**Hand-over after the visit to a group of outpatient blood-drawing clinics**

They want a sterile, single-use winged ("butterfly") blood collection set for thin veins, complete with tube holder and a built-in guard for the used needle. Staff are being pricked after the draw. Volume is 5 million sets a year.

**Needle end**
- 23G (0.6 mm) needle, 19 mm free, to ISO 9626 and ISO 7864. It must stay in at the standard's 34 N pull. Skin entry takes about 1 N.
- Wings 30 to 40 mm across that fold up at least 90° for the puncture, then lie flat for taping. Needle axis no more than 4 mm above the skin.
- Gauge recognisable by colour; blood visible soon after entry.
- After use the point is covered with both hands kept behind it. It ends at least 2.5 mm inside the guard, locked for good against 30 N. Starting this takes no more than 8 N of finger force.

**Line**
- At least 250 mm of limp line between the two ends.
- It must part from the holder end and accept ISO 80369-7 luer syringes and lock connectors, tight at 3 bar.

**Tube end**
- Takes 13 and 16 mm evacuated tubes with caps 16 to 18 mm across. Their stopper skin is 3 mm thick, 2 mm below the cap's face, in a recess 7 mm wide narrowing to 6. Vacuum is up to 0.7 bar.
- Up to six tubes per draw with no dripping between them. A tube stays on when let go and takes no more than 12 N to pierce. A 4 ml tube fills within 40 s.
- The tube-piercing point sits at least 25 mm inside the holder's mouth. The shortest tube, 75 mm with its cap, leaves at least 25 mm to hold.

Ethylene oxide sterilisation; storage at 0 to 55 °C.

**Our side:** a medical disposables plant with plastics and rubber moulding, extrusion, thermoforming, blow moulding, wire and sheet forming, needle grinding, and automatic bonding and packing. The usual suppliers of medical tube, film, springs and resins are on call.

**Design reasoning**

## What the draw asks of the set

Four loads matter:

- 1 N pushes the needle back at skin entry.
- 34 N tries to pull it out of its hub.
- 30 N tries to push the covered point out again.
- A thumb seats each tube, say with 15 N.

The 4 mm height limit shapes the whole needle end. Wing plate and grip pattern take 1.25 mm, which leaves 2.75 mm from the axis to the plate.

## Covering the point from behind

| Option | At the brief's limits | Verdict |
|---|---|---|
| Hinged flap | at least 21.5 mm long; a finger swings it past the point | hands come in front |
| Spring retraction | a 0.3 mm wire coil round the stem adds about 0.4 mm of radius, so the axis is near 3.9 mm; the latch is loaded throughout storage | extra piece, only 0.1 mm of height to spare |
| Needle drawn by hand into a sliding shield | one hand holds the wings, the other draws the grip | chosen |

The shield's nose lies 2 mm behind the needle's root. The stroke is 19 + 2 + 3.7 = 24.7 mm, which leaves the point 3.7 mm inside.

## A lock that fits under 4 mm

A collar round the hub could lock it. With 0.9 mm of catch all round it would be 4.9 mm across, and the shield about 6.3 mm. The axis would then lie 3.15 + 1.25 = 4.4 mm above the skin, which is too high.

So the hub is a 3.1 mm stem with a single spur, 2.5 mm wide and 0.9 mm high, on the side away from the skin. The shield has a matching groove under a keel, which also stops the bevel from rolling. The wing plate starts at the shield's plain side, 2.25 mm from the axis: 2.25 + 1 + 0.25 = 3.5 mm.

A pawl moulded into the shield, 6.5 mm long and 1 mm thick, leans toward the stem.

- **Storage:** it rests unstrained in a hollow of the stem, so it cannot creep.
- **Passing the spur:** its end lifts 1.15 mm, a strain of 1.5 × 1 × 1.15 / 6.5² = 4 %. The strain is briefly higher while the spur passes nearer the root: 3 mm from it the lift is 0.43 mm and the strain 1.5 × 1 × 0.43 / 3² = 7 %. The peak must be worked out and tested before release; if the pawl takes a set, it must be thinner or longer.
- **Locked:** it drops ahead of the spur with 0.5 mm of end play. At 30 N the contact carries 30 / (2 × 0.9) = 17 MPa. The stem props the pawl, so it works as a strut.
- **Other way:** the spur meets the closed end of the groove.

## Holding the shield until it is wanted

Two sprung arms on the grip end in hooks that stand in windows of the shield. Each catches 0.4 mm of wall over 2.2 mm of height, so the 1 N of skin entry is spread over 1.8 mm². Squeezing the pads frees both hooks, and the grip's core limits the squeeze. I estimate 4 N at that stop.

## Needle bore and filling time

A 0.1 mm wall leaves a 0.4 mm bore. At 0.7 bar the 26.5 mm needle passes πr⁴p/8μl, or about 28 ml/min. The rest of the line brings this to about 21, and the fading vacuum roughly halves it, so 4 ml takes some 23 s. A regular-wall tube with a 0.32 mm bore passes only 0.8⁴ = 41 % as much and would miss 40 s.

The steel section is 0.157 mm², so 34 N gives 216 MPa. Soft 304 yields near 230 MPa, so the tube must be hard drawn.

## Six tubes without a drip

A clamp on the line would need a free hand at every change. A closed rubber sleeve over the rear cannula works by itself: the stopper pushes it on to the point, and it springs back when the tube leaves.

The sleeve's wall is 0.5 mm. I estimate that it folds at about 1.6 N, against 3.4 N of stopper friction, so the tube stays on. Our polyisoprene moulding needs 0.8 mm, so the sleeve is silicone.

The cannula is 0.8 mm with 15.4 mm free. It buckles at π²EI/4l² = 28 N, against about 8 N to pierce.

A ring on the holder's floor stops the cap 15 mm past the sleeve's tip. Inside it is a room 10 mm across for the bunched sleeve. The point then stands 7.4 mm beyond the stopper's skin.

## Luer joint and holder

The male cone is 3.97 mm at its tip and the female 4.29 mm at its mouth, both with 6 % taper. They meet (4.29 − 3.97) / 0.06 = 5.3 mm in.

One moulding could be both holder and male luer, but the cannula and sleeve would then have to be fitted down a deep barrel. A separate adapter takes them in the open and screws into the holder with a 5 mm thread.

## Pieces and how 5 million a year are made

| Piece | Material | Process | What it asks of the shape |
|---|---|---|---|
| Needle, rear cannula | stainless steel 304 | drawn tube, cut, ground, electropolished | stock gauge, plane facets |
| Hub | PC | injection, split mould | wall near 1 mm; bore widening to the rear; two core pins that support each other |
| Grip | ABS, clear | injection, split mould | arms open to the pull; a pin from each end |
| Shield | PP medical | injection, split mould | windows open to the pull; a core from each end |
| Wings | TPE, blue | injection, split mould | drafted studs; collar open at both ends |
| Female luer | ABS | injection, drawn along its axis | no seam on the cone |
| Adapter | PS medical | injection, axial, two jaws | cone clear of the jaws |
| Sleeve | silicone | pressed and cured on a pin | even wall, open foot |
| Holder | PP medical | injection, unscrewing core | drafted barrel |
| Tubing | PVC | bought on the reel, cut | 2.4 × 1.2 mm, 305 mm long |

Only the tubing is bought finished. Separate wings let one colour mark the gauge while the hub stays clear.

## Assembly, with the hooks out of the way

1. Push the wings on to the shield from the front.
2. Pass the hub, tail first, into the shield's front.
3. Slide the shield forward, short of its lock. Bond the grip on the bare tail, then slide the shield back until the hooks click.
4. Glue in the needle, bevel toward the spur.
5. Bond the tubing into the grip and the female luer.
6. Glue the rear cannula into the adapter and push on the sleeve.
7. Join the luers, leak-test, and screw on the holder.
8. Cap, coil, pack and sterilise. The needle's cap and the pack are still to be designed.

## Check against the brief

| Target | Verdict |
|---|---|
| 23G, 19 mm free, ISO 9626 and 7864 | sizes met: 0.6 mm, 19 mm; stiffness, breakage and corrosion to be tested |
| Needle pull 34 N | to be tested; 216 MPa in steel, about 2.7 MPa in the glue |
| Wings 30–40 mm, fold 90° | met: 36 mm, 108° |
| Axis at most 4 mm above skin | met: 3.5 mm |
| Colour, visible blood | met: blue wings; clear hub under a clear shield, clear grip and line |
| Hands behind the point | met: they hold wings and grip |
| Point at least 2.5 mm inside | met: 3.2 mm at the forward end of the lock's play, about 3.1 under 30 N |
| Lock 30 N | to be tested; 17 MPa |
| Start force at most 8 N | to be tested; about 4 N |
| Line at least 250 mm | met: 305 − 4.3 − 6.5 = 294 mm |
| Luer fit, 3 bar | to be tested |
| Caps 16 to 18 mm | met: bore at least 18.4 mm where the cap runs; a 16 mm cap lies up to 1.4 mm off centre, and 1.4 + 1.25 mm of sleeve stays within the recess's 3 mm radius |
| Six tubes, no drip, tube stays on | to be tested |
| Pierce at most 12 N | to be tested; about 8 N |
| 4 ml in 40 s | to be tested; about 23 s |
| Rear point at least 25 mm inside | met: 29.7 mm |
| At least 25 mm of short tube to hold | met: 32.9 mm |
| Sterile by ethylene oxide, 0–55 °C | to be tested by ageing; sterility and gas residues too, once cap and pack are designed |
| 5 million a year | processes suit it; cavity numbers still to be set |

Weak spots still open:

- **Bare stem after locking.** A sideways push of 6 N on a pad acts 30 mm from the guided part: 180 N·mm / 2.9 mm³ = 62 MPa, about where PC yields. The needle is already covered by then, but the stem must be made thicker before release, within the 0.5 mm of height left.
- **Lock lugs.** They are square, without sloping flanks, so lock collars need a fit test. If any slips or jams, the lugs must get those flanks.
- **Stretched parts.** The wing collar and the sleeve's foot stay stretched in storage and may relax. If ageing loosens them, their barbs must grow.

design.py (build123d, millimetres) builds the pieces and their assembly, and ends with product, the parts list, where each made piece names the folder of its shop programs. Its other words: bodies: what moves as one, the first standing still; joins: how the copies of a body hold; joints: a tree, each at 0 in the pose drawn; after: joints that move first; holds_by: the pair that keeps a setting, or hand, or load; loose: taken away before the rest moves; lifted: off the floor for this move; flexible: thin and springy; stops: copies that meet at the end of a range; followers: pushed along until they touch; springs: their two ends; order: each copy with the way it comes from, and how far; show: about six seconds of the product at work; stands: false if it is held, hung or bolted down; comes_out: pulls right out; tube: a soft hose that may be pinched shut; bends: pressed aside as the other moves; limbs: a latch, tab or flap that bends as part of its piece; yearly: how many are made in a year; spec: the ratings, loads, sizes and flows of such a product; aside: pushed off its place meanwhile.

FILE: design.py
"""Winged blood collection set, 23G x 19, with a sliding needle shield, luer adapter and tube holder."""
import math

from build123d import *


# Every piece but the tubing lies along its X axis. Needle, hub, grip, shield and wings share an origin at the needle's
# root, +X toward the point. The others share the top of the holder's neck, +X toward its mouth;
# only the sample tube, its stopper and its cap start at the cap's face.
GLUE_GAP, LEAD_IN = 0.12, 0.3  # play of the hub's bonded seat, and chamfer of the seats
WELL_L, WELL_FLARE, SEAT_PLAY, THROAT_L = 0.8, 0.6, (0.16, 0.06), 0.4  # the seats of the two cannulas
BLEND = 0.3  # corner radius of the mouldings

# Needle: 23G (0.6) tube to ISO 9626 with a lancet point
NEEDLE_D, NEEDLE_FREE, NEEDLE_SEAT = 0.6, 19, 7.5
NEEDLE_WALL, NEEDLE_BEVEL, LANCET_BEVEL, LANCET_SWEEP = 0.1, 12, 25, 45

# Hub: a round stem with one spur, on the side away from the skin, that keys, stops and locks it in the shield
NOSE_D, NOSE_L = 1.6, 0.8
STEM_D = 3.1
HUB_L, HUB_BORE, STEM_FLATS, HOLLOW_R = 38, (0.9, 1.15), 2.5, 3
SPUR_FRONT, SPUR_L, SPUR_W, SPUR_H, SPUR_R, SPUR_CHAMFER = -4.5, 1.2, 2.5, 0.9, 0.4, 0.2
STROKE, LOCK_PLAY = 24.7, 0.5  # leaves the point 3.7 inside the shield, and room for the lifted pawl, which reaches further back, to drop

# Shield: a round tube with a keel over the spur's groove
SHIELD_FRONT, SHIELD_REAR, BOX_W = -2, -34, 8
SHIELD_D, SHIELD_NOSE_D = 4.7, 4.5
BOX_H, BOX_R, BOX_WALL = 5, 1.3, 0.6
WINDOW_FRONT, WINDOW_REAR, WINDOW_Y = -31.5, -33.1, 2.9
FUNNEL = [(-27.5, 5, 4.8, 2), (-29.5, 6.9, 4.9, 1.7), (WINDOW_FRONT, BOX_W, BOX_H, BOX_R)]  # x, width, height, radius
SLIDE_PLAY, LAND_PLAY, STOP_L, RECESS_DEPTH = 0.2, 0.02, 0.8, 1.8
PAWL_L, PAWL_W, PAWL_T, PAWL_PRESS, PAWL_SWING = 6.5, 2, 1, 0.25, 12
TOOTH_L, TOOTH_H, TOOTH_LAND = 0.5, 0.2, 0.2  # the steep end of the pawl's ramp
RING_D, RING_L = 5.5, 1  # under the wings' collar
SHIELD_BORE = STEM_D + SLIDE_PLAY
STOP_X = SPUR_FRONT - SPUR_L - STROKE
PAWL_TIP = SPUR_FRONT + LOCK_PLAY - STROKE
PAWL_ROOT = PAWL_TIP + PAWL_L
GROOVE_W, GROOVE_Z = SPUR_W + SLIDE_PLAY, -SHIELD_BORE / 2 - SPUR_H

# Grip
ARM_ROOT, GRIP_END, TAIL_W = -40, -43.2, (6, 4.4)
GRIP_H, CORE_W, PARTITION_T = 5.1, 4.5, 0.9
CORE = [(SHIELD_REAR, 3.5), (-35.2, CORE_W), (-HUB_L, CORE_W), (ARM_ROOT, 3.8)]  # x, width
ARM_T, ARM_H, ARM_GAP, ARM_SWING, SLOT_R = 0.9, 3.4, 0.2, 6, 0.25
NECK_START, NECK_END = (-41.4, 2.65), (-37.6, 3.7)  # outside on the tail, inside under the pad
PAD_X, PAD_Y, PAD_R, PAD_RIB, PAD_RIBS = (-37.8, -35), 4.55, 1.2, 0.6, 3
HOOK_H, HOOK_L, HOOK_LAND, HOOK_CATCH, HOOK_PLAY, HOOK_END_PLAY = 2.2, 1.3, 0.3, 0.4, 0.1, 0.2

# Wings
WING_X, SPAN, WAIST, WAIST_SPAN, WING_FLARE, WING_R, WAIST_R = -13.3, 36, 7, 8.5, 18, 2.8, 8
STUD, STUD_H, STUD_DRAFT, STUD_PITCH, STUD_START, STUD_ROWS, STUD_MARGIN = 0.65, 0.25, 20, (1.2, 0.75), 9.7, 10, 1.1
WING_T, COLLAR_R, COLLAR_ROOT, COLLAR_GRIP = 1, 3.5, 3.7, 0.3
HINGE_Y, HINGE_T, HINGE_W, WING_FOLD = 5.7, 0.6, 2, 108  # folded so far, they lie against the collar
WING_UNDER = SHIELD_NOSE_D / 2
WING_TOP = WING_UNDER + WING_T

# Tubing
TUBE_D = 2.4
TUBE_BORE, TUBE_SEAT, TUBE_GRIP = 1.2, 6.5, (0.1, 0.2)  # its sockets squeeze it by so much at mouth and floor
TUBE_START = -HUB_L - PARTITION_T

# Luer pair: 6% cones and lock lugs to ISO 80369-7
LUER_TAPER, MALE_TIP_D, FEMALE_MOUTH_D, FEMALE_DEPTH, LUER_IN = 0.06, 3.97, 4.29, 9, 5.5
LUG_D, LUG_W, LUG_T = 7.78, 3, 1  # square lugs, without sloping flanks
MOUTH_X, FEMALE_L, RIM_D, RIM_L, BODY_D, BODY_L = -9.2, 18, 6.5, 2, (6.1, 5.7), 10.7
FIN_D, FIN_T, FIN_L = (5.4, 5), 1, 6.3
GATE_FLAT = 0.15  # on the rim, so that the gate's stub clears a lock collar
SOCKET_D = (4.5, 4.3)  # a wall that ABS fills
MALE_TIP, FEMALE_END = MOUTH_X - LUER_IN, MOUTH_X - FEMALE_L

# Adapter, rear cannula and sleeve
COLLAR_D, COLLAR_T, RIB_D, RIB_L, RIB_T, RIB_RAMP, RIBS = 7.2, 0.9, 6.3, 4.7, 0.8, 0.6, 6
THREAD_D, THREAD_PITCH, THREAD_L = 5, 1.5, 5.6  # the maker's own thread; one start, so that it locks itself
BARB_D, BARB_CREST, BARB_TIP, BARB_L, BARB_RAMP, ADAPTER_BORE = 2.2, 2.5, 2, 2, 0.9, (2.4, 2.1)
CANNULA_D, CANNULA_WALL, CANNULA_X, CANNULA_BEVEL = 0.8, 0.1, (0, 23), 18  # 21G
SLEEVE_L, SLEEVE_D, FOOT_D, FOOT_L = 20, (2.85, 2.5), 3.5, 1.3
SLEEVE_WALL, SLEEVE_TIP_T, SLEEVE_TIP_L, SLEEVE_MOUTH_D = 0.5, 0.8, 2, 2.4
BARB_END, SLEEVE_END = THREAD_L + BARB_L, THREAD_L + SLEEVE_L

# Holder: its bore takes 13 and 16 mm evacuated tubes (ISO 6710)
NECK_D, NECK_L, HOLDER_L, BARREL_D, LEDGE_X = (7.3, 7.5), 5, 52.7, (19.6, 20.4), 8
FLANGE_W, FLANGE_H = 22.8, 2.6
BARREL_BORE, FLOOR_T, LEDGE_W, MOUTH_CHAMFER = (18.4, 19.2), 0.9, 0.3, 0.5
TUBE_TRAVEL, STOP_RING_D, STOP_RING_T = 15, 10.5, (0.7, 0.5)  # a ring on the floor stops the tube's cap, and the sleeve bunches in it
EAR_SPAN, EAR_R, FLANGE_T, FLANGE_RIM = 30, 5, 1.4, 0.7

# Sample tube: an evacuated 13 x 100 tube to ISO 6710, with stopper and cap, which is no part of the set
SAMPLE_D, SAMPLE_L, SAMPLE_WALL = 12.4, 100, 0.9
CAP_D, CAP_L, CAP_WALL, CAP_R = 16, 19, 1, 1
STOPPER_HEAD_L, PLUG_L, PLUG_HOLLOW_D = 4, 6, (5, 7)
DISH_D, DISH_DEPTH, SEPTUM_T = (7, 6), 2, 3  # the stopper's recess below the cap's face, and the rubber that is pierced
SAMPLE_OUT = 30  # drawn back so far, the cap is clear of the holder
SAMPLE_RIM, SLEEVE_PUSH = CAP_WALL + STOPPER_HEAD_L, TUBE_TRAVEL - DISH_DEPTH

NEEDLE_AT, NEEDLE_HEADING, NEEDLE_ROLL = (28.5, -8.6, 9.1), -76.7, 10
HOLDER_AT, HOLDER_HEADING, HOLDER_TILT, HOLDER_ROLL = (-15.2, 9, 9.4), -108.7, 6, 14
NEEDLE_END = Pos(NEEDLE_AT) * Rot(Z=NEEDLE_HEADING) * Rot(X=NEEDLE_ROLL)
HOLDER_END = Pos(HOLDER_AT) * Rot(Z=HOLDER_HEADING) * Rot(Y=-HOLDER_TILT)
SAMPLE_END = HOLDER_END * Pos(X=SLEEVE_END - DISH_DEPTH)  # a tube waits in the holder, its stopper against the closed sleeve
COIL = [(15.3, 40.2, 9.1), (6.5, 44.2, 9.5), (-2.7, 40.2, 10.4), (-7.2, 30, 11.2), (-7.8, 19.5, 11.6), (-5.2, 7.5, 9.2),
        (7.5, -1.8, 4.7), (19.3, 3.6, 3.8), (24.6, 16, 3.8), (23, 28, 3.3), (16.8, 37.6, 1.6), (6.7, 41, 1.3),
        (-4.5, 37, 1.4), (-10, 24, 1.3), (-7.3, 11.3, 1.3), (7.5, -1.9, 1.3), (20.5, 3.6, 1.3), (26.7, 18, 1.4),
        (25.2, 30.5, 2.2), (18.7, 39.8, 3.6), (7, 43.8, 4.8), (-1.7, 40.5, 5.7)]


def on(end, x, y=0, z=0):
    """A point of the needle's or the holder's end of the set, in the product's frame."""
    return (end * Pos(x, y, z)).position


def way(end, x, y=0, z=0):
    """A direction of that end, in the product's frame."""
    return on(end, x, y, z) - end.position


def turned(profile, mode=Mode.ADD):
    """Revolves a row of (x, diameter) points about X; a third number rounds that corner."""
    with BuildSketch(mode=Mode.PRIVATE) as outline:
        Polygon((profile[0][0], 0), *[(x, d / 2) for x, d, *_ in profile], (profile[-1][0], 0), align=None)
        for x, d, radius in (point for point in profile if len(point) == 3):
            fillet(outline.vertices().sort_by_distance((x, d / 2, 0))[0], radius)
    return revolve(outline.sketch, Axis.X, mode=mode)


def point_facets(tip, d, bevel):
    """The main bevel and the two lancets of a point, each as its edge in plan, its height and its angle."""
    back, aside = math.sin(math.radians(LANCET_SWEEP)), math.cos(math.radians(LANCET_SWEEP))
    return [([(tip + d / 2, -1), (tip + d / 2, 1)], -d / 2, bevel),
            ([(tip - back, -aside), (tip, 0)], -d / 2, LANCET_BEVEL),
            ([(tip, 0), (tip - back, aside)], -d / 2, LANCET_BEVEL)]


def pointed_tube(d, wall, butt, tip, bevel):
    with BuildPart() as tube:
        with BuildSketch(Plane.YZ.offset(butt)):
            Circle(d / 2)
            Circle(d / 2 - wall, mode=Mode.SUBTRACT)
        extrude(amount=tip - butt)
        for (a, b), z, angle in point_facets(tip, d, bevel):
            edge = Plane((*a, z), x_dir=Vector(b) - Vector(a), z_dir=(0, 0, 1))
            split(bisect_by=Plane(edge.location * Rot(X=angle)), keep=Keep.BOTTOM)
    return tube.part


def make_needle():
    return pointed_tube(NEEDLE_D, NEEDLE_WALL, -NEEDLE_SEAT, NEEDLE_FREE, NEEDLE_BEVEL)


def make_rear_cannula():
    return pointed_tube(CANNULA_D, CANNULA_WALL, *CANNULA_X, CANNULA_BEVEL)


def cannula_seat(mouth, floor, d, wall):
    """A glue well, a seat that narrows to centre the cannula's butt, a ledge that stops it, and a throat as wide as its bore."""
    return [(mouth, d + WELL_FLARE), (mouth - WELL_L, d + SEAT_PLAY[0]), (floor, d + SEAT_PLAY[1]),
            (floor, d - 2 * wall), (floor - THROAT_L, d - 2 * wall)]


def keyhole(x, d, deeper=0):
    """The section of stem and spur at x, grown evenly to the diameter d."""
    grown = (d - STEM_D) / 2
    with BuildSketch(mode=Mode.PRIVATE) as section:
        Circle(d / 2)
        with Locations((0, -d / 2 - SPUR_H - deeper)):
            RectangleRounded(SPUR_W + 2 * grown, d / 2 + SPUR_H + deeper + SPUR_R + grown, SPUR_R + grown, align=(Align.CENTER, Align.MIN))
    return Plane.YZ.offset(x) * section.face()


def hub_bore():
    """The needle's seat and the blood channel."""
    seat = cannula_seat(0, -NEEDLE_SEAT, NEEDLE_D, NEEDLE_WALL)
    return [*seat, (seat[-1][0], HUB_BORE[0]), (-HUB_L, HUB_BORE[1])]


def make_hub():
    with BuildPart() as hub:
        turned([(0, NOSE_D), (-NOSE_L, STEM_D), (-HUB_L + LEAD_IN, STEM_D), (-HUB_L, STEM_D - LEAD_IN)])
        # Spur: square in front for the pawl, eased behind, where it lifts the pawl
        extrude(keyhole(SPUR_FRONT, STEM_D), -SPUR_L)
        rear, top = SPUR_FRONT - SPUR_L, -STEM_D / 2 - SPUR_H
        with BuildSketch(Plane.XZ):
            Polygon((rear, top), (rear + 2 * SPUR_CHAMFER, top), (rear, top + SPUR_CHAMFER), align=None)
        extrude(amount=SPUR_W, both=True, mode=Mode.SUBTRACT)
        # A shallow hollow, in which the pawl rests unstrained until use
        with Locations((PAWL_TIP, 0, -STEM_D / 2 + PAWL_PRESS + LAND_PLAY - HOLLOW_R)):
            Cylinder(HOLLOW_R, STEM_D, rotation=(90, 0, 0), mode=Mode.SUBTRACT)
        # Two flats key the tail in the grip
        with BuildSketch():
            Polygon((SHIELD_REAR, STEM_FLATS / 2), (SHIELD_REAR + 2 * LEAD_IN, STEM_D / 2), (-HUB_L, STEM_D), (-HUB_L, STEM_FLATS / 2), align=None)
            mirror(about=Plane.XZ)
        extrude(amount=STEM_D, both=True, mode=Mode.SUBTRACT)
        turned(hub_bore(), Mode.SUBTRACT)
    return hub.part


def pawl_profile():
    """A strut that leans in from the keel, rubs on the stem, rides over the spur and takes its push end on."""
    tooth = -STEM_D / 2 + PAWL_PRESS
    return [(PAWL_ROOT, GROOVE_Z), (PAWL_TIP + TOOTH_L, tooth - TOOTH_H), (PAWL_TIP + TOOTH_LAND, tooth), (PAWL_TIP, tooth),
            (PAWL_TIP, tooth - PAWL_T), (PAWL_ROOT, GROOVE_Z - PAWL_T)]


def shield_front_room():
    """Bore and groove ahead of the stop, less the pawl that leans into them."""
    with BuildPart() as room:
        extrude(keyhole(SHIELD_FRONT, SHIELD_BORE), STOP_X - SHIELD_FRONT)
        with BuildSketch(Plane.XZ):
            *ramp, (_, tooth), _, _ = pawl_profile()
            Polygon(*ramp, (STOP_X, tooth), (STOP_X, GROOVE_Z), align=None)
        extrude(amount=PAWL_W / 2, both=True, mode=Mode.SUBTRACT)
    return room.part


def shield_rear_room():
    """The bore through the stop, the pocket that takes the hooks and guides the stem, and a recess in each cheek of the funnel."""
    floor = STOP_X - STOP_L
    with BuildPart() as room:
        turned([(STOP_X, SHIELD_BORE), (floor, SHIELD_BORE)])
        with BuildSketch(Plane.YZ.offset(floor)):
            RectangleRounded(BOX_W - 2 * BOX_WALL, SHIELD_BORE + LAND_PLAY, BOX_R - BOX_WALL)
        extrude(amount=SHIELD_REAR - floor)
        with BuildSketch():
            inner, outer = SHIELD_D / 2, BOX_W / 2 - BOX_WALL - HOOK_PLAY
            Polygon((floor, inner), (floor + RECESS_DEPTH, inner), (floor + RECESS_DEPTH, (inner + outer) / 2), (floor, outer), align=None)
            mirror(about=Plane.XZ)
        extrude(amount=HOOK_H / 2, both=True)
    return room.part


def make_shield():
    seat_front, seat_rear = WING_X + WAIST / 2, WING_X - WAIST / 2
    with BuildPart() as shield:
        # Nose, on which the needle's cap sits until use; a barbed and a square ring, between which the wings sit; tube
        extrude(keyhole(SHIELD_FRONT, SHIELD_NOSE_D), seat_rear - SHIELD_FRONT)
        loft([keyhole(seat_front, SHIELD_NOSE_D), keyhole(seat_front - RING_L, RING_D)])
        extrude(keyhole(seat_rear, RING_D), RING_L)
        extrude(keyhole(seat_rear, SHIELD_D, PAWL_T - (SHIELD_D - SHIELD_BORE) / 2), WINDOW_FRONT - seat_rear)
        # Funnel and latch box
        for x, *section in FUNNEL:
            with BuildSketch(Plane.YZ.offset(x)):
                RectangleRounded(*section)
        loft()
        with BuildSketch(Plane.YZ.offset(WINDOW_FRONT)):
            RectangleRounded(BOX_W, BOX_H, BOX_R)
        extrude(amount=SHIELD_REAR - WINDOW_FRONT)
        # Windows for the pawl and for the hooks
        with Locations((PAWL_ROOT, 0, 0)):
            Box(PAWL_ROOT - STOP_X, GROOVE_W, BOX_H, align=(Align.MAX, Align.CENTER, Align.MAX), mode=Mode.SUBTRACT)
        with BuildSketch():
            with Locations((WINDOW_REAR, WINDOW_Y)):
                Rectangle(WINDOW_FRONT - WINDOW_REAR, BOX_W / 2, align=Align.MIN)
            mirror(about=Plane.XZ)
        extrude(amount=BOX_H, both=True, mode=Mode.SUBTRACT)
        add([shield_front_room(), shield_rear_room()], mode=Mode.SUBTRACT)
        with BuildSketch(Plane.XZ):
            Polygon(*pawl_profile(), align=None)
        extrude(amount=PAWL_W / 2, both=True)
    return shield.part


def tube_socket(mouth, floor):
    """A lead-in, then a drafted bore that is tight on the tubing all the way down."""
    return [(mouth, TUBE_D + LEAD_IN), (mouth + LEAD_IN, TUBE_D - TUBE_GRIP[0]), (floor, TUBE_D - TUBE_GRIP[1])]


def grip_front_room():
    """The seat of the hub's flatted tail, and the passage through the partition behind it."""
    seat = STEM_D + GLUE_GAP
    with BuildPart() as room:
        turned([(SHIELD_REAR, seat + LEAD_IN), (SHIELD_REAR - LEAD_IN, seat), (-HUB_L, seat), (-HUB_L, TUBE_BORE), (TUBE_START, TUBE_BORE)])
        Box(-2 * GRIP_END, STEM_FLATS + GLUE_GAP, GRIP_H, mode=Mode.INTERSECT)
    return room.part


def make_grip():
    slot, shank = CORE[-1][1] / 2 + SLOT_R, BOX_W / 2 - BOX_WALL - HOOK_PLAY
    shoulder, catch, barb = SHIELD_REAR - ARM_GAP, WINDOW_REAR + HOOK_END_PLAY, shank + HOOK_PLAY + HOOK_CATCH
    with BuildPart() as grip:
        # Two arms, each a long springy neck and a ribbed finger pad
        with BuildSketch() as arms:
            Polygon(NECK_START, (ARM_ROOT, slot), (ARM_ROOT, slot + SLOT_R), NECK_END, (PAD_X[1] - ARM_T, PAD_Y - ARM_T), (shoulder, shank - ARM_T),
                    (shoulder, BOX_W / 2), (PAD_X[1], PAD_Y), (PAD_X[0], PAD_Y), align=None)
            fillet(arms.vertices().group_by(Axis.Y)[-1], PAD_R)
            with Locations((sum(PAD_X) / 2, PAD_Y - PAD_RIB / 4)), GridLocations(1.5 * PAD_RIB, 0, PAD_RIBS, 1):
                Circle(PAD_RIB / 2)
            mirror(about=Plane.XZ)
        extrude(amount=ARM_H / 2, both=True)
        with BuildSketch(Plane.YZ.offset(GRIP_END)):
            RectangleRounded(2 * PAD_Y + PAD_RIB, GRIP_H, 1.8)
        extrude(amount=SHIELD_REAR - GRIP_END, mode=Mode.INTERSECT)
        # Hooks, with a ramp in front and a square catch behind
        with BuildSketch():
            Polygon((shoulder, shank - ARM_T), (catch, shank - ARM_T), (catch + HOOK_L, shank - ARM_T + LEAD_IN), (catch + HOOK_L, shank),
                    (catch + HOOK_LAND, barb), (catch, barb), (catch, shank), (shoulder, shank), align=None)
            mirror(about=Plane.XZ)
        extrude(amount=HOOK_H / 2, both=True)
        # Core, whose nose stops the squeezed arms, and tail
        for x, width in CORE:
            with BuildSketch(Plane.YZ.offset(x)):
                RectangleRounded(width, GRIP_H, 1)
        loft(ruled=True)
        for x, width, radius in ((ARM_ROOT, TAIL_W[0], 0.6), (GRIP_END, TAIL_W[1], 1.4)):
            with BuildSketch(Plane.YZ.offset(x)):
                RectangleRounded(width, GRIP_H, radius)
        loft()
        fillet(grip.edges().group_by(Axis.X)[0], 2 * BLEND)
        # The slot under each arm ends round
        with Locations([(ARM_ROOT, side * slot, 0) for side in (1, -1)]):
            Cylinder(SLOT_R, GRIP_H, mode=Mode.SUBTRACT)
        add(grip_front_room(), mode=Mode.SUBTRACT)
        turned(tube_socket(GRIP_END, TUBE_START), Mode.SUBTRACT)
    return grip.part


def collar_room():
    """The bore of the wings' collar, which the shield's keel keys, and a counterbore at each end for the shield's rings."""
    with BuildPart() as room:
        extrude(keyhole(WING_X + WAIST / 2, SHIELD_NOSE_D - COLLAR_GRIP), -WAIST)
        for side in (1, -1):
            extrude(keyhole(WING_X + side * WAIST / 2, RING_D), -side * RING_L)
    return room.part


def make_wings():
    tip = WAIST / 2 + (SPAN - WAIST_SPAN) / 2 * math.tan(math.radians(WING_FLARE))
    flank = [(tip, -SPAN / 2), (WAIST / 2, -WAIST_SPAN / 2), (WAIST / 2, WAIST_SPAN / 2), (tip, SPAN / 2)]
    with BuildPart() as stud:
        with BuildSketch():
            Rectangle(STUD, STUD, rotation=45)
        extrude(amount=STUD_H, taper=STUD_DRAFT)
    with BuildPart() as wings:
        with BuildSketch(Plane.XY.offset(WING_UNDER)) as plan:
            Polygon(*[(WING_X + side * x, side * y) for side in (1, -1) for x, y in flank], align=None)
            fillet([corner for corner in plan.vertices() if abs(corner.Y) < WAIST_SPAN], WAIST_R)
            fillet([corner for corner in plan.vertices() if abs(corner.Y) > WAIST_SPAN], WING_R)
        extrude(amount=WING_T)
        fillet(wings.edges().group_by(Axis.Z)[-1], BLEND)
        # Collar, and a hinge groove on each side of it
        with BuildSketch(Plane.YZ.offset(WING_X)):
            with BuildLine():
                Polyline((-COLLAR_R, -SPUR_H), (-COLLAR_ROOT, WING_UNDER), (COLLAR_ROOT, WING_UNDER), (COLLAR_R, -SPUR_H))
                ThreePointArc((COLLAR_R, -SPUR_H), (0, -SPUR_H - COLLAR_R), (-COLLAR_R, -SPUR_H))
            make_face()
        extrude(amount=WAIST / 2, both=True)
        add(collar_room(), mode=Mode.SUBTRACT)
        with BuildSketch(Plane.YZ.offset(WING_X)):
            with Locations([(side * HINGE_Y, WING_UNDER) for side in (1, -1)]):
                Trapezoid(HINGE_W, WING_T - HINGE_T, 65, align=(Align.CENTER, Align.MIN))
        extrude(amount=WAIST, both=True, mode=Mode.SUBTRACT)
        # Diamond studs in staggered rows, within a plain margin
        field = offset(plan.sketch_local, -STUD_MARGIN, mode=Mode.PRIVATE).face()
        reach = round(tip / STUD_PITCH[0])
        spots = [(WING_X + (k + row % 2 / 2) * STUD_PITCH[0], side * (STUD_START + row * STUD_PITCH[1]))
                 for side in (1, -1) for row in range(STUD_ROWS) for k in range(-reach, reach)]
        with Locations([(*spot, WING_TOP) for spot in spots if field.is_inside(spot)]):
            add(stud.part)
    return wings.part


def tubing_path():
    """Straight out of the grip, twice round in tangent arcs, and straight into the female luer."""
    points = [on(NEEDLE_END, GRIP_END), *map(Vector, COIL), on(HOLDER_END, FEMALE_END)]
    between = [((b - a) / (b - a).length ** 2 + (c - b) / (c - b).length ** 2).normalized() for a, b, c in zip(points, points[1:], points[2:])]
    ways = [way(NEEDLE_END, -1), *between, way(HOLDER_END, 1)]
    with BuildLine() as path:
        run = Line(on(NEEDLE_END, TUBE_START), points[0])
        for a, b, leave, arrive in zip(points, points[1:], ways, ways[1:]):
            # Two arcs from point to point, with tangents of one length
            along, turn = (b - a).dot(leave + arrive), 2 - 2 * leave.dot(arrive)
            leg = (math.sqrt(along ** 2 + turn * (b - a).length ** 2) - along) / turn
            for end in ((a + b + (leave - arrive) * leg) / 2, b):
                run = TangentArc(run @ 1, end, tangent=run % 1)
        Line(points[-1], on(HOLDER_END, FEMALE_END + TUBE_SEAT))
    return path.wire()


def make_tubing():
    path = tubing_path()
    with BuildPart() as tubing:
        with BuildSketch(Plane(path @ 0, z_dir=path % 0)):
            Circle(TUBE_D / 2)
            Circle(TUBE_BORE / 2, mode=Mode.SUBTRACT)
        sweep(path=path)
    return tubing.part


def female_cone():
    """The luer socket, and the funnel from it to the tubing's end."""
    return [(MOUTH_X, FEMALE_MOUTH_D), (MOUTH_X - FEMALE_DEPTH, FEMALE_MOUTH_D - LUER_TAPER * FEMALE_DEPTH),
            (FEMALE_END + TUBE_SEAT, TUBE_BORE + LEAD_IN)]


def make_female_luer():
    step = MOUTH_X - BODY_L
    with BuildPart() as luer:
        # Rim, body and the tubing's socket
        turned([(MOUTH_X, RIM_D), (MOUTH_X - RIM_L, RIM_D), (MOUTH_X - RIM_L - LEAD_IN, BODY_D[0]), (step, BODY_D[1]),
                (step, SOCKET_D[0], BLEND), (FEMALE_END, SOCKET_D[1], BLEND)])
        with Locations((MOUTH_X, RIM_D / 2 - GATE_FLAT, 0)):
            Box(BODY_L, RIM_D, RIM_D, align=(Align.MAX, Align.MIN, Align.CENTER), mode=Mode.SUBTRACT)
        # Lock lugs
        with BuildSketch(Plane.YZ.offset(MOUTH_X)):
            Circle(LUG_D / 2)
            Rectangle(LUG_W, 2 * LUG_D, mode=Mode.INTERSECT)
        extrude(amount=-LUG_T)
        # Four fins round the socket
        for angle in (0, 90):
            for x, across, thick in ((step, FIN_D[0], FIN_T + 0.2), (step - FIN_L, FIN_D[1], FIN_T)):
                with BuildSketch(Plane.YZ.offset(x)):
                    Rectangle(across, thick, rotation=angle)
            loft()
        turned(female_cone(), Mode.SUBTRACT)
        turned(tube_socket(FEMALE_END, FEMALE_END + TUBE_SEAT), Mode.SUBTRACT)
    return luer.part


def adapter_bore():
    """The seat of the rear cannula, and the blood channel."""
    seat = cannula_seat(BARB_END, CANNULA_X[0], CANNULA_D, CANNULA_WALL)
    return [*seat, (seat[-1][0] - COLLAR_T, ADAPTER_BORE[1]), (MALE_TIP, ADAPTER_BORE[0])]


def make_adapter():
    root, rib_end = MALE_TIP_D + LUER_TAPER * (-COLLAR_T - MALE_TIP), -COLLAR_T - RIB_L
    with BuildPart() as adapter:
        # Male luer, collar, thread and barb
        turned([(MALE_TIP, MALE_TIP_D), (-COLLAR_T, root, BLEND), (-COLLAR_T, COLLAR_D), (0, COLLAR_D), (0, THREAD_D),
                (NECK_L, THREAD_D), (THREAD_L, FOOT_D), (THREAD_L, BARB_D), (BARB_END - BARB_RAMP, BARB_D),
                (BARB_END - BARB_RAMP, BARB_CREST), (BARB_END, BARB_TIP)])
        # Ribs to turn it by
        for k in range(RIBS):
            with BuildSketch(Plane.XY.rotated((360 / RIBS * k, 0, 0))):
                Polygon((-COLLAR_T, MALE_TIP_D / 2), (-COLLAR_T, RIB_D / 2), (rib_end + RIB_RAMP, RIB_D / 2 - 0.1), (rib_end, MALE_TIP_D / 2), align=None)
            extrude(amount=RIB_T / 2, both=True)
        turned(adapter_bore(), Mode.SUBTRACT)
    return adapter.part


def sleeve_form(wall, tip, mode=Mode.ADD):
    """A slender cone with a domed end: the sleeve's skin, or its bore behind a wall and a tip of that thickness."""
    root, r = SLEEVE_D[0] / 2 - wall, SLEEVE_D[1] / 2 - wall
    dome = SLEEVE_END - tip - r
    with BuildSketch(mode=Mode.PRIVATE) as outline:
        with BuildLine():
            Polyline((dome, r), (THREAD_L, root), (THREAD_L, 0), (dome + r, 0))
            RadiusArc((dome, r), (dome + r, 0), r)
        make_face()
    return revolve(outline.sketch, Axis.X, mode=mode)


def sleeve_room():
    """The sleeve's bore, with a flared mouth that leads it over point and barb."""
    with BuildPart() as room:
        sleeve_form(SLEEVE_WALL, SLEEVE_TIP_T)
        turned([(THREAD_L, SLEEVE_MOUTH_D), (THREAD_L + 2 * LEAD_IN, SLEEVE_D[1] - 2 * SLEEVE_WALL)])
    return room.part


def make_sleeve():
    """The valve: it seals on the barb, is pierced and pushed back by a tube's stopper, and closes again behind it."""
    with BuildPart() as sleeve:
        sleeve_form(0, 0)
        turned([(THREAD_L, FOOT_D), (THREAD_L + FOOT_L, FOOT_D - 0.2), (THREAD_L + 2 * FOOT_L, SLEEVE_D[1])])
        add(sleeve_room(), mode=Mode.SUBTRACT)
    return sleeve.part


def holder_room():
    """Neck thread, floor, the ring that stops a tube, ledge, bore and the mouth's lead-in."""
    floor, stop, (narrow, wide), (root, rim) = NECK_L + FLOOR_T, SLEEVE_END - TUBE_TRAVEL, BARREL_BORE, STOP_RING_T
    return [(0, THREAD_D), (floor, THREAD_D), (floor, STOP_RING_D - root, BLEND), (stop, STOP_RING_D - rim), (stop, STOP_RING_D + rim),
            (floor, STOP_RING_D + root, BLEND), (floor, narrow - 3 * LEDGE_W, BLEND), (LEDGE_X, narrow - 2 * LEDGE_W), (LEDGE_X, narrow),
            (HOLDER_L - MOUTH_CHAMFER, wide), (HOLDER_L, wide + 2 * MOUTH_CHAMFER)]


def flange_outline(inset):
    """A round flange drawn out into two finger ears."""
    r, ear, reach = FLANGE_W / 2 - inset, EAR_R - inset, EAR_SPAN / 2 - EAR_R
    sine = (r - ear) / reach
    cosine = math.sqrt(1 - sine ** 2)
    with BuildSketch(mode=Mode.PRIVATE) as outline:
        with BuildLine():
            waist = ThreePointArc((r * cosine, -r * sine), (r, 0), (r * cosine, r * sine))
            flank = Line(waist @ 1, (ear * cosine, reach + ear * sine))
            ThreePointArc(flank @ 1, (0, reach + ear), (-ear * cosine, reach + ear * sine))
            mirror(flank, Plane.YZ)
            add([edge.rotate(Axis.Z, 180) for edge in edges()])
        make_face()
    return outline.sketch


def make_holder():
    with BuildPart() as holder:
        # Flange; each ear is hollowed behind a rim
        with BuildSketch(Plane.YZ.offset(HOLDER_L)):
            add(flange_outline(0))
        extrude(amount=-FLANGE_H)
        fillet(holder.edges().group_by(Axis.X)[0], BLEND)
        with BuildSketch(Plane.YZ.offset(HOLDER_L - FLANGE_T)):
            add(flange_outline(FLANGE_RIM))
            Rectangle(FLANGE_W, EAR_SPAN - 2 * EAR_R, mode=Mode.SUBTRACT)
        extrude(amount=-FLANGE_H, mode=Mode.SUBTRACT)
        # Neck and barrel
        turned([(0, NECK_D[0], BLEND), (NECK_L, NECK_D[1], BLEND), (NECK_L, BARREL_D[0], BLEND), (HOLDER_L, BARREL_D[1])])
        turned(holder_room(), Mode.SUBTRACT)
    return holder.part


def make_sample_tube():
    bottom = SAMPLE_RIM + SAMPLE_L - SAMPLE_D / 2
    with BuildPart() as tube:
        for d, mode in ((SAMPLE_D, Mode.ADD), (SAMPLE_D - 2 * SAMPLE_WALL, Mode.SUBTRACT)):
            turned([(SAMPLE_RIM, d), (bottom, d)], mode)
            with Locations((bottom, 0, 0)):
                Sphere(d / 2, rotation=(0, 90, 0), mode=mode)
    return tube.part


def make_tube_stopper():
    head, plug, end = CAP_D - 2 * CAP_WALL, SAMPLE_D - 2 * SAMPLE_WALL, SAMPLE_RIM + PLUG_L
    with BuildPart() as stopper:
        turned([(CAP_WALL, head), (SAMPLE_RIM, head), (SAMPLE_RIM, plug), (end, plug)])
        # The septum is left between the recess and the plug's hollow
        turned([(CAP_WALL, DISH_D[0]), (DISH_DEPTH, DISH_D[1])], Mode.SUBTRACT)
        turned([(DISH_DEPTH + SEPTUM_T, PLUG_HOLLOW_D[0]), (end, PLUG_HOLLOW_D[1])], Mode.SUBTRACT)
    return stopper.part


def make_tube_cap():
    bore = CAP_D - 2 * CAP_WALL
    with BuildPart() as cap:
        turned([(0, CAP_D, CAP_R), (CAP_L, CAP_D)])
        turned([(0, DISH_D[0]), (CAP_WALL, DISH_D[0]), (CAP_WALL, bore), (CAP_L, bore)], Mode.SUBTRACT)
    return cap.part


if __name__ == "__main__":
    assembly = Compound(children=[
        Location() * make_tubing(),  # Tubing-1
        NEEDLE_END * make_grip(),  # Grip-1
        NEEDLE_END * make_hub(),  # Hub-1
        NEEDLE_END * Rot(X=180) * make_needle(),  # Needle-1
        NEEDLE_END * make_shield(),  # Shield-1
        NEEDLE_END * make_wings(),  # Wings-1
        HOLDER_END * make_female_luer(),  # Female luer-1
        HOLDER_END * make_adapter(),  # Adapter-1
        HOLDER_END * make_rear_cannula(),  # Rear cannula-1
        HOLDER_END * make_sleeve(),  # Sleeve-1
        HOLDER_END * Rot(X=HOLDER_ROLL) * make_holder(),  # Holder-1
        SAMPLE_END * make_sample_tube(),  # Sample tube-1
        SAMPLE_END * make_tube_stopper(),  # Tube stopper-1
        SAMPLE_END * make_tube_cap(),  # Tube cap-1
    ])

FORWARD, OUTWARD = way(NEEDLE_END, 1), way(HOLDER_END, 1)
UNSCREWED = 360 * NECK_L / THREAD_PITCH
THREAD = {"d": THREAD_D, "pitch": THREAD_PITCH, "from": [0, 0, 0], "to": [NECK_L, 0, 0]}
SAMPLE = {"bought": "evacuated blood collection tube 13x100", "prop": True}
SAMPLE_COPIES, PIERCED = ["Sample tube-1", "Tube stopper-1", "Tube cap-1"], ["Tube stopper-1", "Rear cannula-1"]
SLEEVE_TIP_ROOT = SLEEVE_END - SLEEVE_TIP_L
SIDES = {"left": -1, "right": 1}
SQUEEZED, FOLDED = {f"{name} arm": ARM_SWING for name in SIDES}, {f"{name} wing": WING_FOLD for name in SIDES}


def limb(name, copy, corner, opposite, root, axis, swing):
    """A part of a piece at the needle's end that bends about its root."""
    return {"name": name, "of": copy, "box": [list(map(min, corner, opposite)), list(map(max, corner, opposite))],
            "at": on(NEEDLE_END, *root), "axis": way(NEEDLE_END, *axis), "range": [0, swing]}


product = {
    "name": "Winged blood collection set 23G with holder",
    "yearly": 5000000,
    "pieces": {
        "Tubing": {"bought": "medical PVC tubing 2.4 x 1.2 off the reel, 305 nominal", "material": "PVC", "finish": "clear", "tube": TUBE_D, "flexible": True},
        "Grip": {"folder": "grip", "material": "ABS", "finish": "clear"},  # the clear grade MABS
        "Hub": {"folder": "hub", "material": "PC", "finish": "clear"},
        "Needle": {"folder": "needle", "material": "stainless steel 304", "finish": "stainless steel"},  # hard drawn
        "Shield": {"folder": "shield", "material": "PP medical", "finish": "clear"},
        "Wings": {"folder": "wings", "material": "TPE", "finish": "#58c4e6 plastic"},
        "Female luer": {"folder": "female_luer", "material": "ABS", "finish": "#eeead6 plastic"},
        "Adapter": {"folder": "adapter", "material": "PS medical", "finish": "clear", "threads": [{"male": True, **THREAD}]},
        "Rear cannula": {"folder": "rear_cannula", "material": "stainless steel 304", "finish": "stainless steel"},  # hard drawn
        "Sleeve": {"folder": "sleeve", "material": "silicone", "finish": "#2b3340 rubber"},
        "Holder": {"folder": "holder", "material": "PP medical", "finish": "clear", "threads": [{"male": False, **THREAD}]},
        "Sample tube": {**SAMPLE, "material": "PET", "finish": "clear"},
        "Tube stopper": {**SAMPLE, "material": "rubber", "finish": "#b4b4b4 rubber"},  # bromobutyl
        "Tube cap": {**SAMPLE, "material": "HDPE", "finish": "clear"},
    },
    "bodies": {"line": ["Tubing-1", "Grip-1", "Hub-1", "Needle-1", "Female luer-1"], "shield": ["Shield-1", "Wings-1"],
               "adapter": ["Adapter-1", "Rear cannula-1", "Sleeve-1"], "holder": ["Holder-1"], "tube": SAMPLE_COPIES},
    # The tubing is solvent bonded; wings and sleeve are stretched over barbs
    "joins": [["Needle-1", "Hub-1", "glue"], ["Hub-1", "Grip-1", "glue"], ["Tubing-1", "Grip-1", "glue"], ["Tubing-1", "Female luer-1", "glue"],
              ["Wings-1", "Shield-1", "press"], ["Rear cannula-1", "Adapter-1", "glue"], ["Sleeve-1", "Adapter-1", "press"]],
    "joints": [
        # In use the wings stay and the grip is drawn back, once: both arms hold the start, and the pawl locks the end
        {"name": "shield", "type": "slide", "on": "line", "moves": "shield", "at": on(NEEDLE_END, STOP_X), "axis": FORWARD,
         "range": [0, STROKE], "after": SQUEEZED, "holds_by": ["left arm", "Shield-1"]},
        # The cones part after 5.5, and can also be twisted
        {"name": "luer", "type": "slide", "on": "line", "moves": "adapter", "at": on(HOLDER_END, MOUTH_X), "axis": OUTWARD,
         "range": [0, 30], "comes_out": True, "holds_by": ["Adapter-1", "Female luer-1"]},
        {"name": "holder", "type": "screw", "on": "adapter", "moves": "holder", "at": HOLDER_AT, "axis": OUTWARD, "pitch": THREAD_PITCH,
         "range": [0, UNSCREWED], "comes_out": True, "lifted": True},
        {"name": "tube", "type": "slide", "on": "holder", "moves": "tube", "at": on(SAMPLE_END, 0), "axis": OUTWARD,
         "range": [-SLEEVE_PUSH, SAMPLE_OUT], "loose": True},
    ],
    "limbs": [
        *[limb(f"{name} arm", "Grip-1", (ARM_ROOT + ARM_GAP, side * (CORE_W + HOOK_PLAY) / 2, -GRIP_H), (WINDOW_FRONT, side * BOX_W, GRIP_H),
               (ARM_ROOT + ARM_GAP, side * (TAIL_W[0] - ARM_GAP) / 2, 0), (0, 0, -side), ARM_SWING) for name, side in SIDES.items()],
        limb("pawl", "Shield-1", (PAWL_TIP - LOCK_PLAY, -(PAWL_W + GROOVE_W) / 4, 0), (PAWL_ROOT - 0.1, (PAWL_W + GROOVE_W) / 4, -BOX_H),
             (PAWL_ROOT - 0.1, 0, GROOVE_Z - PAWL_T / 2), (0, -1, 0), PAWL_SWING),
        *[{**limb(f"{name} wing", "Wings-1", (WING_X - SPAN / 2, side * HINGE_Y, 0), (WING_X + SPAN / 2, side * SPAN, 2 * WING_TOP),
                  (WING_X, side * HINGE_Y, WING_TOP - HINGE_T / 2), (-side, 0, 0), WING_FOLD), "lifted": True} for name, side in SIDES.items()],
        {"name": "sleeve tip", "of": "Sleeve-1", "type": "slide", "box": [[SLEEVE_TIP_ROOT, -FOOT_D, -FOOT_D], [HOLDER_L, FOOT_D, FOOT_D]],
         "at": on(HOLDER_END, SLEEVE_TIP_ROOT), "axis": -OUTWARD, "range": [0, SLEEVE_PUSH]},
    ],
    "followers": [{"joint": "pawl", "between": ["pawl", "Hub-1"], "toward": -1},
                  {"joint": "sleeve tip", "between": ["sleeve tip", "Tube stopper-1"], "toward": -1}],
    "springs": [{"copy": "Sleeve-1", "from": ["adapter", on(HOLDER_END, THREAD_L)], "to": ["sleeve tip", on(HOLDER_END, SLEEVE_TIP_ROOT)]}],
    # The point slits sleeve and stopper and presses their rubber aside; both close again behind it
    "bends": [["Sleeve-1", "Rear cannula-1"], PIERCED],
    "stops": [{"joint": "shield", "at": 0, "between": ["Shield-1", "Grip-1"]}, {"joint": "shield", "at": STROKE, "between": ["Shield-1", "Hub-1"]},
              {"joint": "holder", "at": 0, "between": ["Holder-1", "Adapter-1"]}, {"joint": "tube", "at": -SLEEVE_PUSH, "between": ["Tube cap-1", "Holder-1"]},
              *[{"joint": f"{name} arm", "at": ARM_SWING, "between": [f"{name} arm", "Grip-1"]} for name in SIDES]],
    "order": [
        {"put": ["Shield-1"]},
        {"put": ["Wings-1"], "from": FORWARD, "travel": 16},
        {"put": ["Hub-1"], "from": FORWARD, "travel": 38},
        # The shield is slid forward, short of its lock, so that the grip is bonded on the bare tail; then it is latched
        {"put": ["Grip-1"], "from": -FORWARD, "travel": 8,
         "aside": {**dict.fromkeys(["Shield-1", "Wings-1", *FOLDED], FORWARD * STROKE / 2), "pawl": way(NEEDLE_END, STROKE / 2, 0, -SPUR_H)}},
        # The needle goes in after that, with its bevel turned to the spur
        {"put": ["Needle-1"], "from": FORWARD, "travel": 9},
        {"put": ["Tubing-1"], "from": -FORWARD, "travel": 6},
        {"put": ["Female luer-1"], "from": OUTWARD, "travel": 8},
        {"group": "adapter", "steps": [{"put": ["Adapter-1"]}, {"put": ["Rear cannula-1"], "from": OUTWARD, "travel": 10},
                                       {"put": ["Sleeve-1"], "from": OUTWARD, "travel": 19}]},
        {"put": ["@adapter"], "from": OUTWARD, "travel": 7},
        {"put": ["Holder-1"], "from": OUTWARD, "travel": 27},
        # The user puts the tube in
        {"put": SAMPLE_COPIES, "from": OUTWARD, "travel": SAMPLE_OUT},
    ],
    "show": [{"move": FOLDED, "seconds": 0.9}, {"move": dict.fromkeys(FOLDED, 0), "seconds": 0.7},
             {"move": {"tube": -SLEEVE_PUSH}, "seconds": 1.1}, {"move": {"tube": 0}, "seconds": 0.8}, {"move": SQUEEZED, "seconds": 0.4},
             {"move": {"shield": STROKE}, "seconds": 1.8}, {"move": dict.fromkeys(SQUEEZED, 0), "seconds": 0.4}],
    "stands": False,
    "spec": {
        "mates": [["Adapter-1", "luer male"], ["Female luer-1", "luer female lock"]],
        "wetted": ["Needle-1", "Hub-1", "Grip-1", "Tubing-1", "Female luer-1", "Adapter-1", "Rear cannula-1", "Sleeve-1"],
        "meets": ["water", "blood", "ethylene oxide"], "range_c": [0, 55], "bar": 3, "grams": 6,
        # The tube's vacuum draws the blood, and only while its stopper holds the sleeve back off the point
        "flows": [{"of": "blood", "bar": 0.7, "in": on(NEEDLE_END, NEEDLE_FREE - 3), "out": on(HOLDER_END, CANNULA_X[1] - 3), "bore": 0.32}],
        # Pull-out of the needle, and the luer's leak test. The slide's load is that of the final lock and its stop, along the axis;
        # the hooks are rated only for the puncture's 1 N
        "loads": [{"on": "Needle-1", "newtons": 34, "way": FORWARD, "at": on(NEEDLE_END, 0)}, {"joint": "shield", "newtons": 30},
                  {"in": "Female luer-1", "bar": 3}],
        "acts": [
            {"act": "luer slip", "joint": "luer", "from": LUER_IN, "to": 0, "grip": "Adapter-1", "at": on(HOLDER_END, -COLLAR_T - RIB_L / 2),
             "hold": "Female luer-1", "by": [["Adapter-1", "Female luer-1"]], "curve": [[LUER_IN, 0], [0.2, 0], [0, 25]], "source": "worked"},
            {"act": "screw the holder tight", "joint": "holder", "from": UNSCREWED, "to": 0, "grip": "Holder-1", "at": on(HOLDER_END, HOLDER_L / 2),
             "hold": "Adapter-1", "by": [["Holder-1", "Adapter-1"]], "curve": [[UNSCREWED, 2], [20, 5], [0, 100]], "source": "usual values"},
            *[{"act": f"fold the {name} wing", "joint": f"{name} wing", "from": 0, "to": WING_FOLD, "grip": "Wings-1",
               "at": on(NEEDLE_END, WING_X, side * (STUD_START + SPAN / 2) / 2, WING_TOP), "hold": "Shield-1", "by": [f"{name} wing"],
               "curve": [[0, 0], [WING_FOLD, 0.35]], "source": "worked"} for name, side in SIDES.items()],
            # The sleeve bunches, the point cuts through its tip and the stopper, and the thumb seats the cap on the holder's ring
            {"act": "push a tube on to the rear cannula", "joint": "tube", "from": SAMPLE_OUT, "to": -SLEEVE_PUSH, "grip": "Sample tube-1",
             "at": on(SAMPLE_END, SAMPLE_RIM + SAMPLE_L), "hold": "Holder-1", "source": "worked",
             "by": ["Sleeve-1", PIERCED, ["Tube cap-1", "Holder-1"], "piercing", "friction in the punctures"],
             "curve": [[SAMPLE_OUT, 0], [0, 0], [-1.7, 0.5], [-2.6, 3.3], [-5.6, 8], [-8.1, 5.6], [0.2 - SLEEVE_PUSH, 5.6], [-SLEEVE_PUSH, 15]]},
            {"act": "pull the tube off", "joint": "tube", "from": -SLEEVE_PUSH, "to": SAMPLE_OUT, "grip": "Sample tube-1",
             "at": on(SAMPLE_END, SAMPLE_L - CAP_L), "hold": "Holder-1", "source": "worked",
             "by": ["Sleeve-1", PIERCED, "friction in the punctures"],
             "curve": [[-SLEEVE_PUSH, 0], [1 - SLEEVE_PUSH, 3.7], [2 - SLEEVE_PUSH, 2.4], [-8.1, 2.4], [-2.6, -0.7], [0, 0], [SAMPLE_OUT, 0]]},
            *[{"act": f"squeeze the {name} pad", "joint": f"{name} arm", "from": 0, "to": ARM_SWING, "grip": "Grip-1",
               "at": on(NEEDLE_END, sum(PAD_X) / 2, side * PAD_Y), "hold": "Shield-1", "by": [f"{name} arm"],
               "curve": [[0, 0], [ARM_SWING, 4]], "source": "worked"} for name, side in SIDES.items()],
            {"act": "draw the needle into its shield", "joint": "shield", "from": 0, "to": STROKE, "grip": "Wings-1", "at": on(NEEDLE_END, WING_X),
             "hold": "Grip-1", "by": [["pawl", "Hub-1"]], "source": "worked",
             "curve": [[0, 0.4], [18.2, 0.2], [19.7, 2.5], [22.6, 1.3], [23.2, 2.3], [23.4, 1], [24.3, 1], [24.4, 0.2], [STROKE, 3]]},
        ],
    },
}
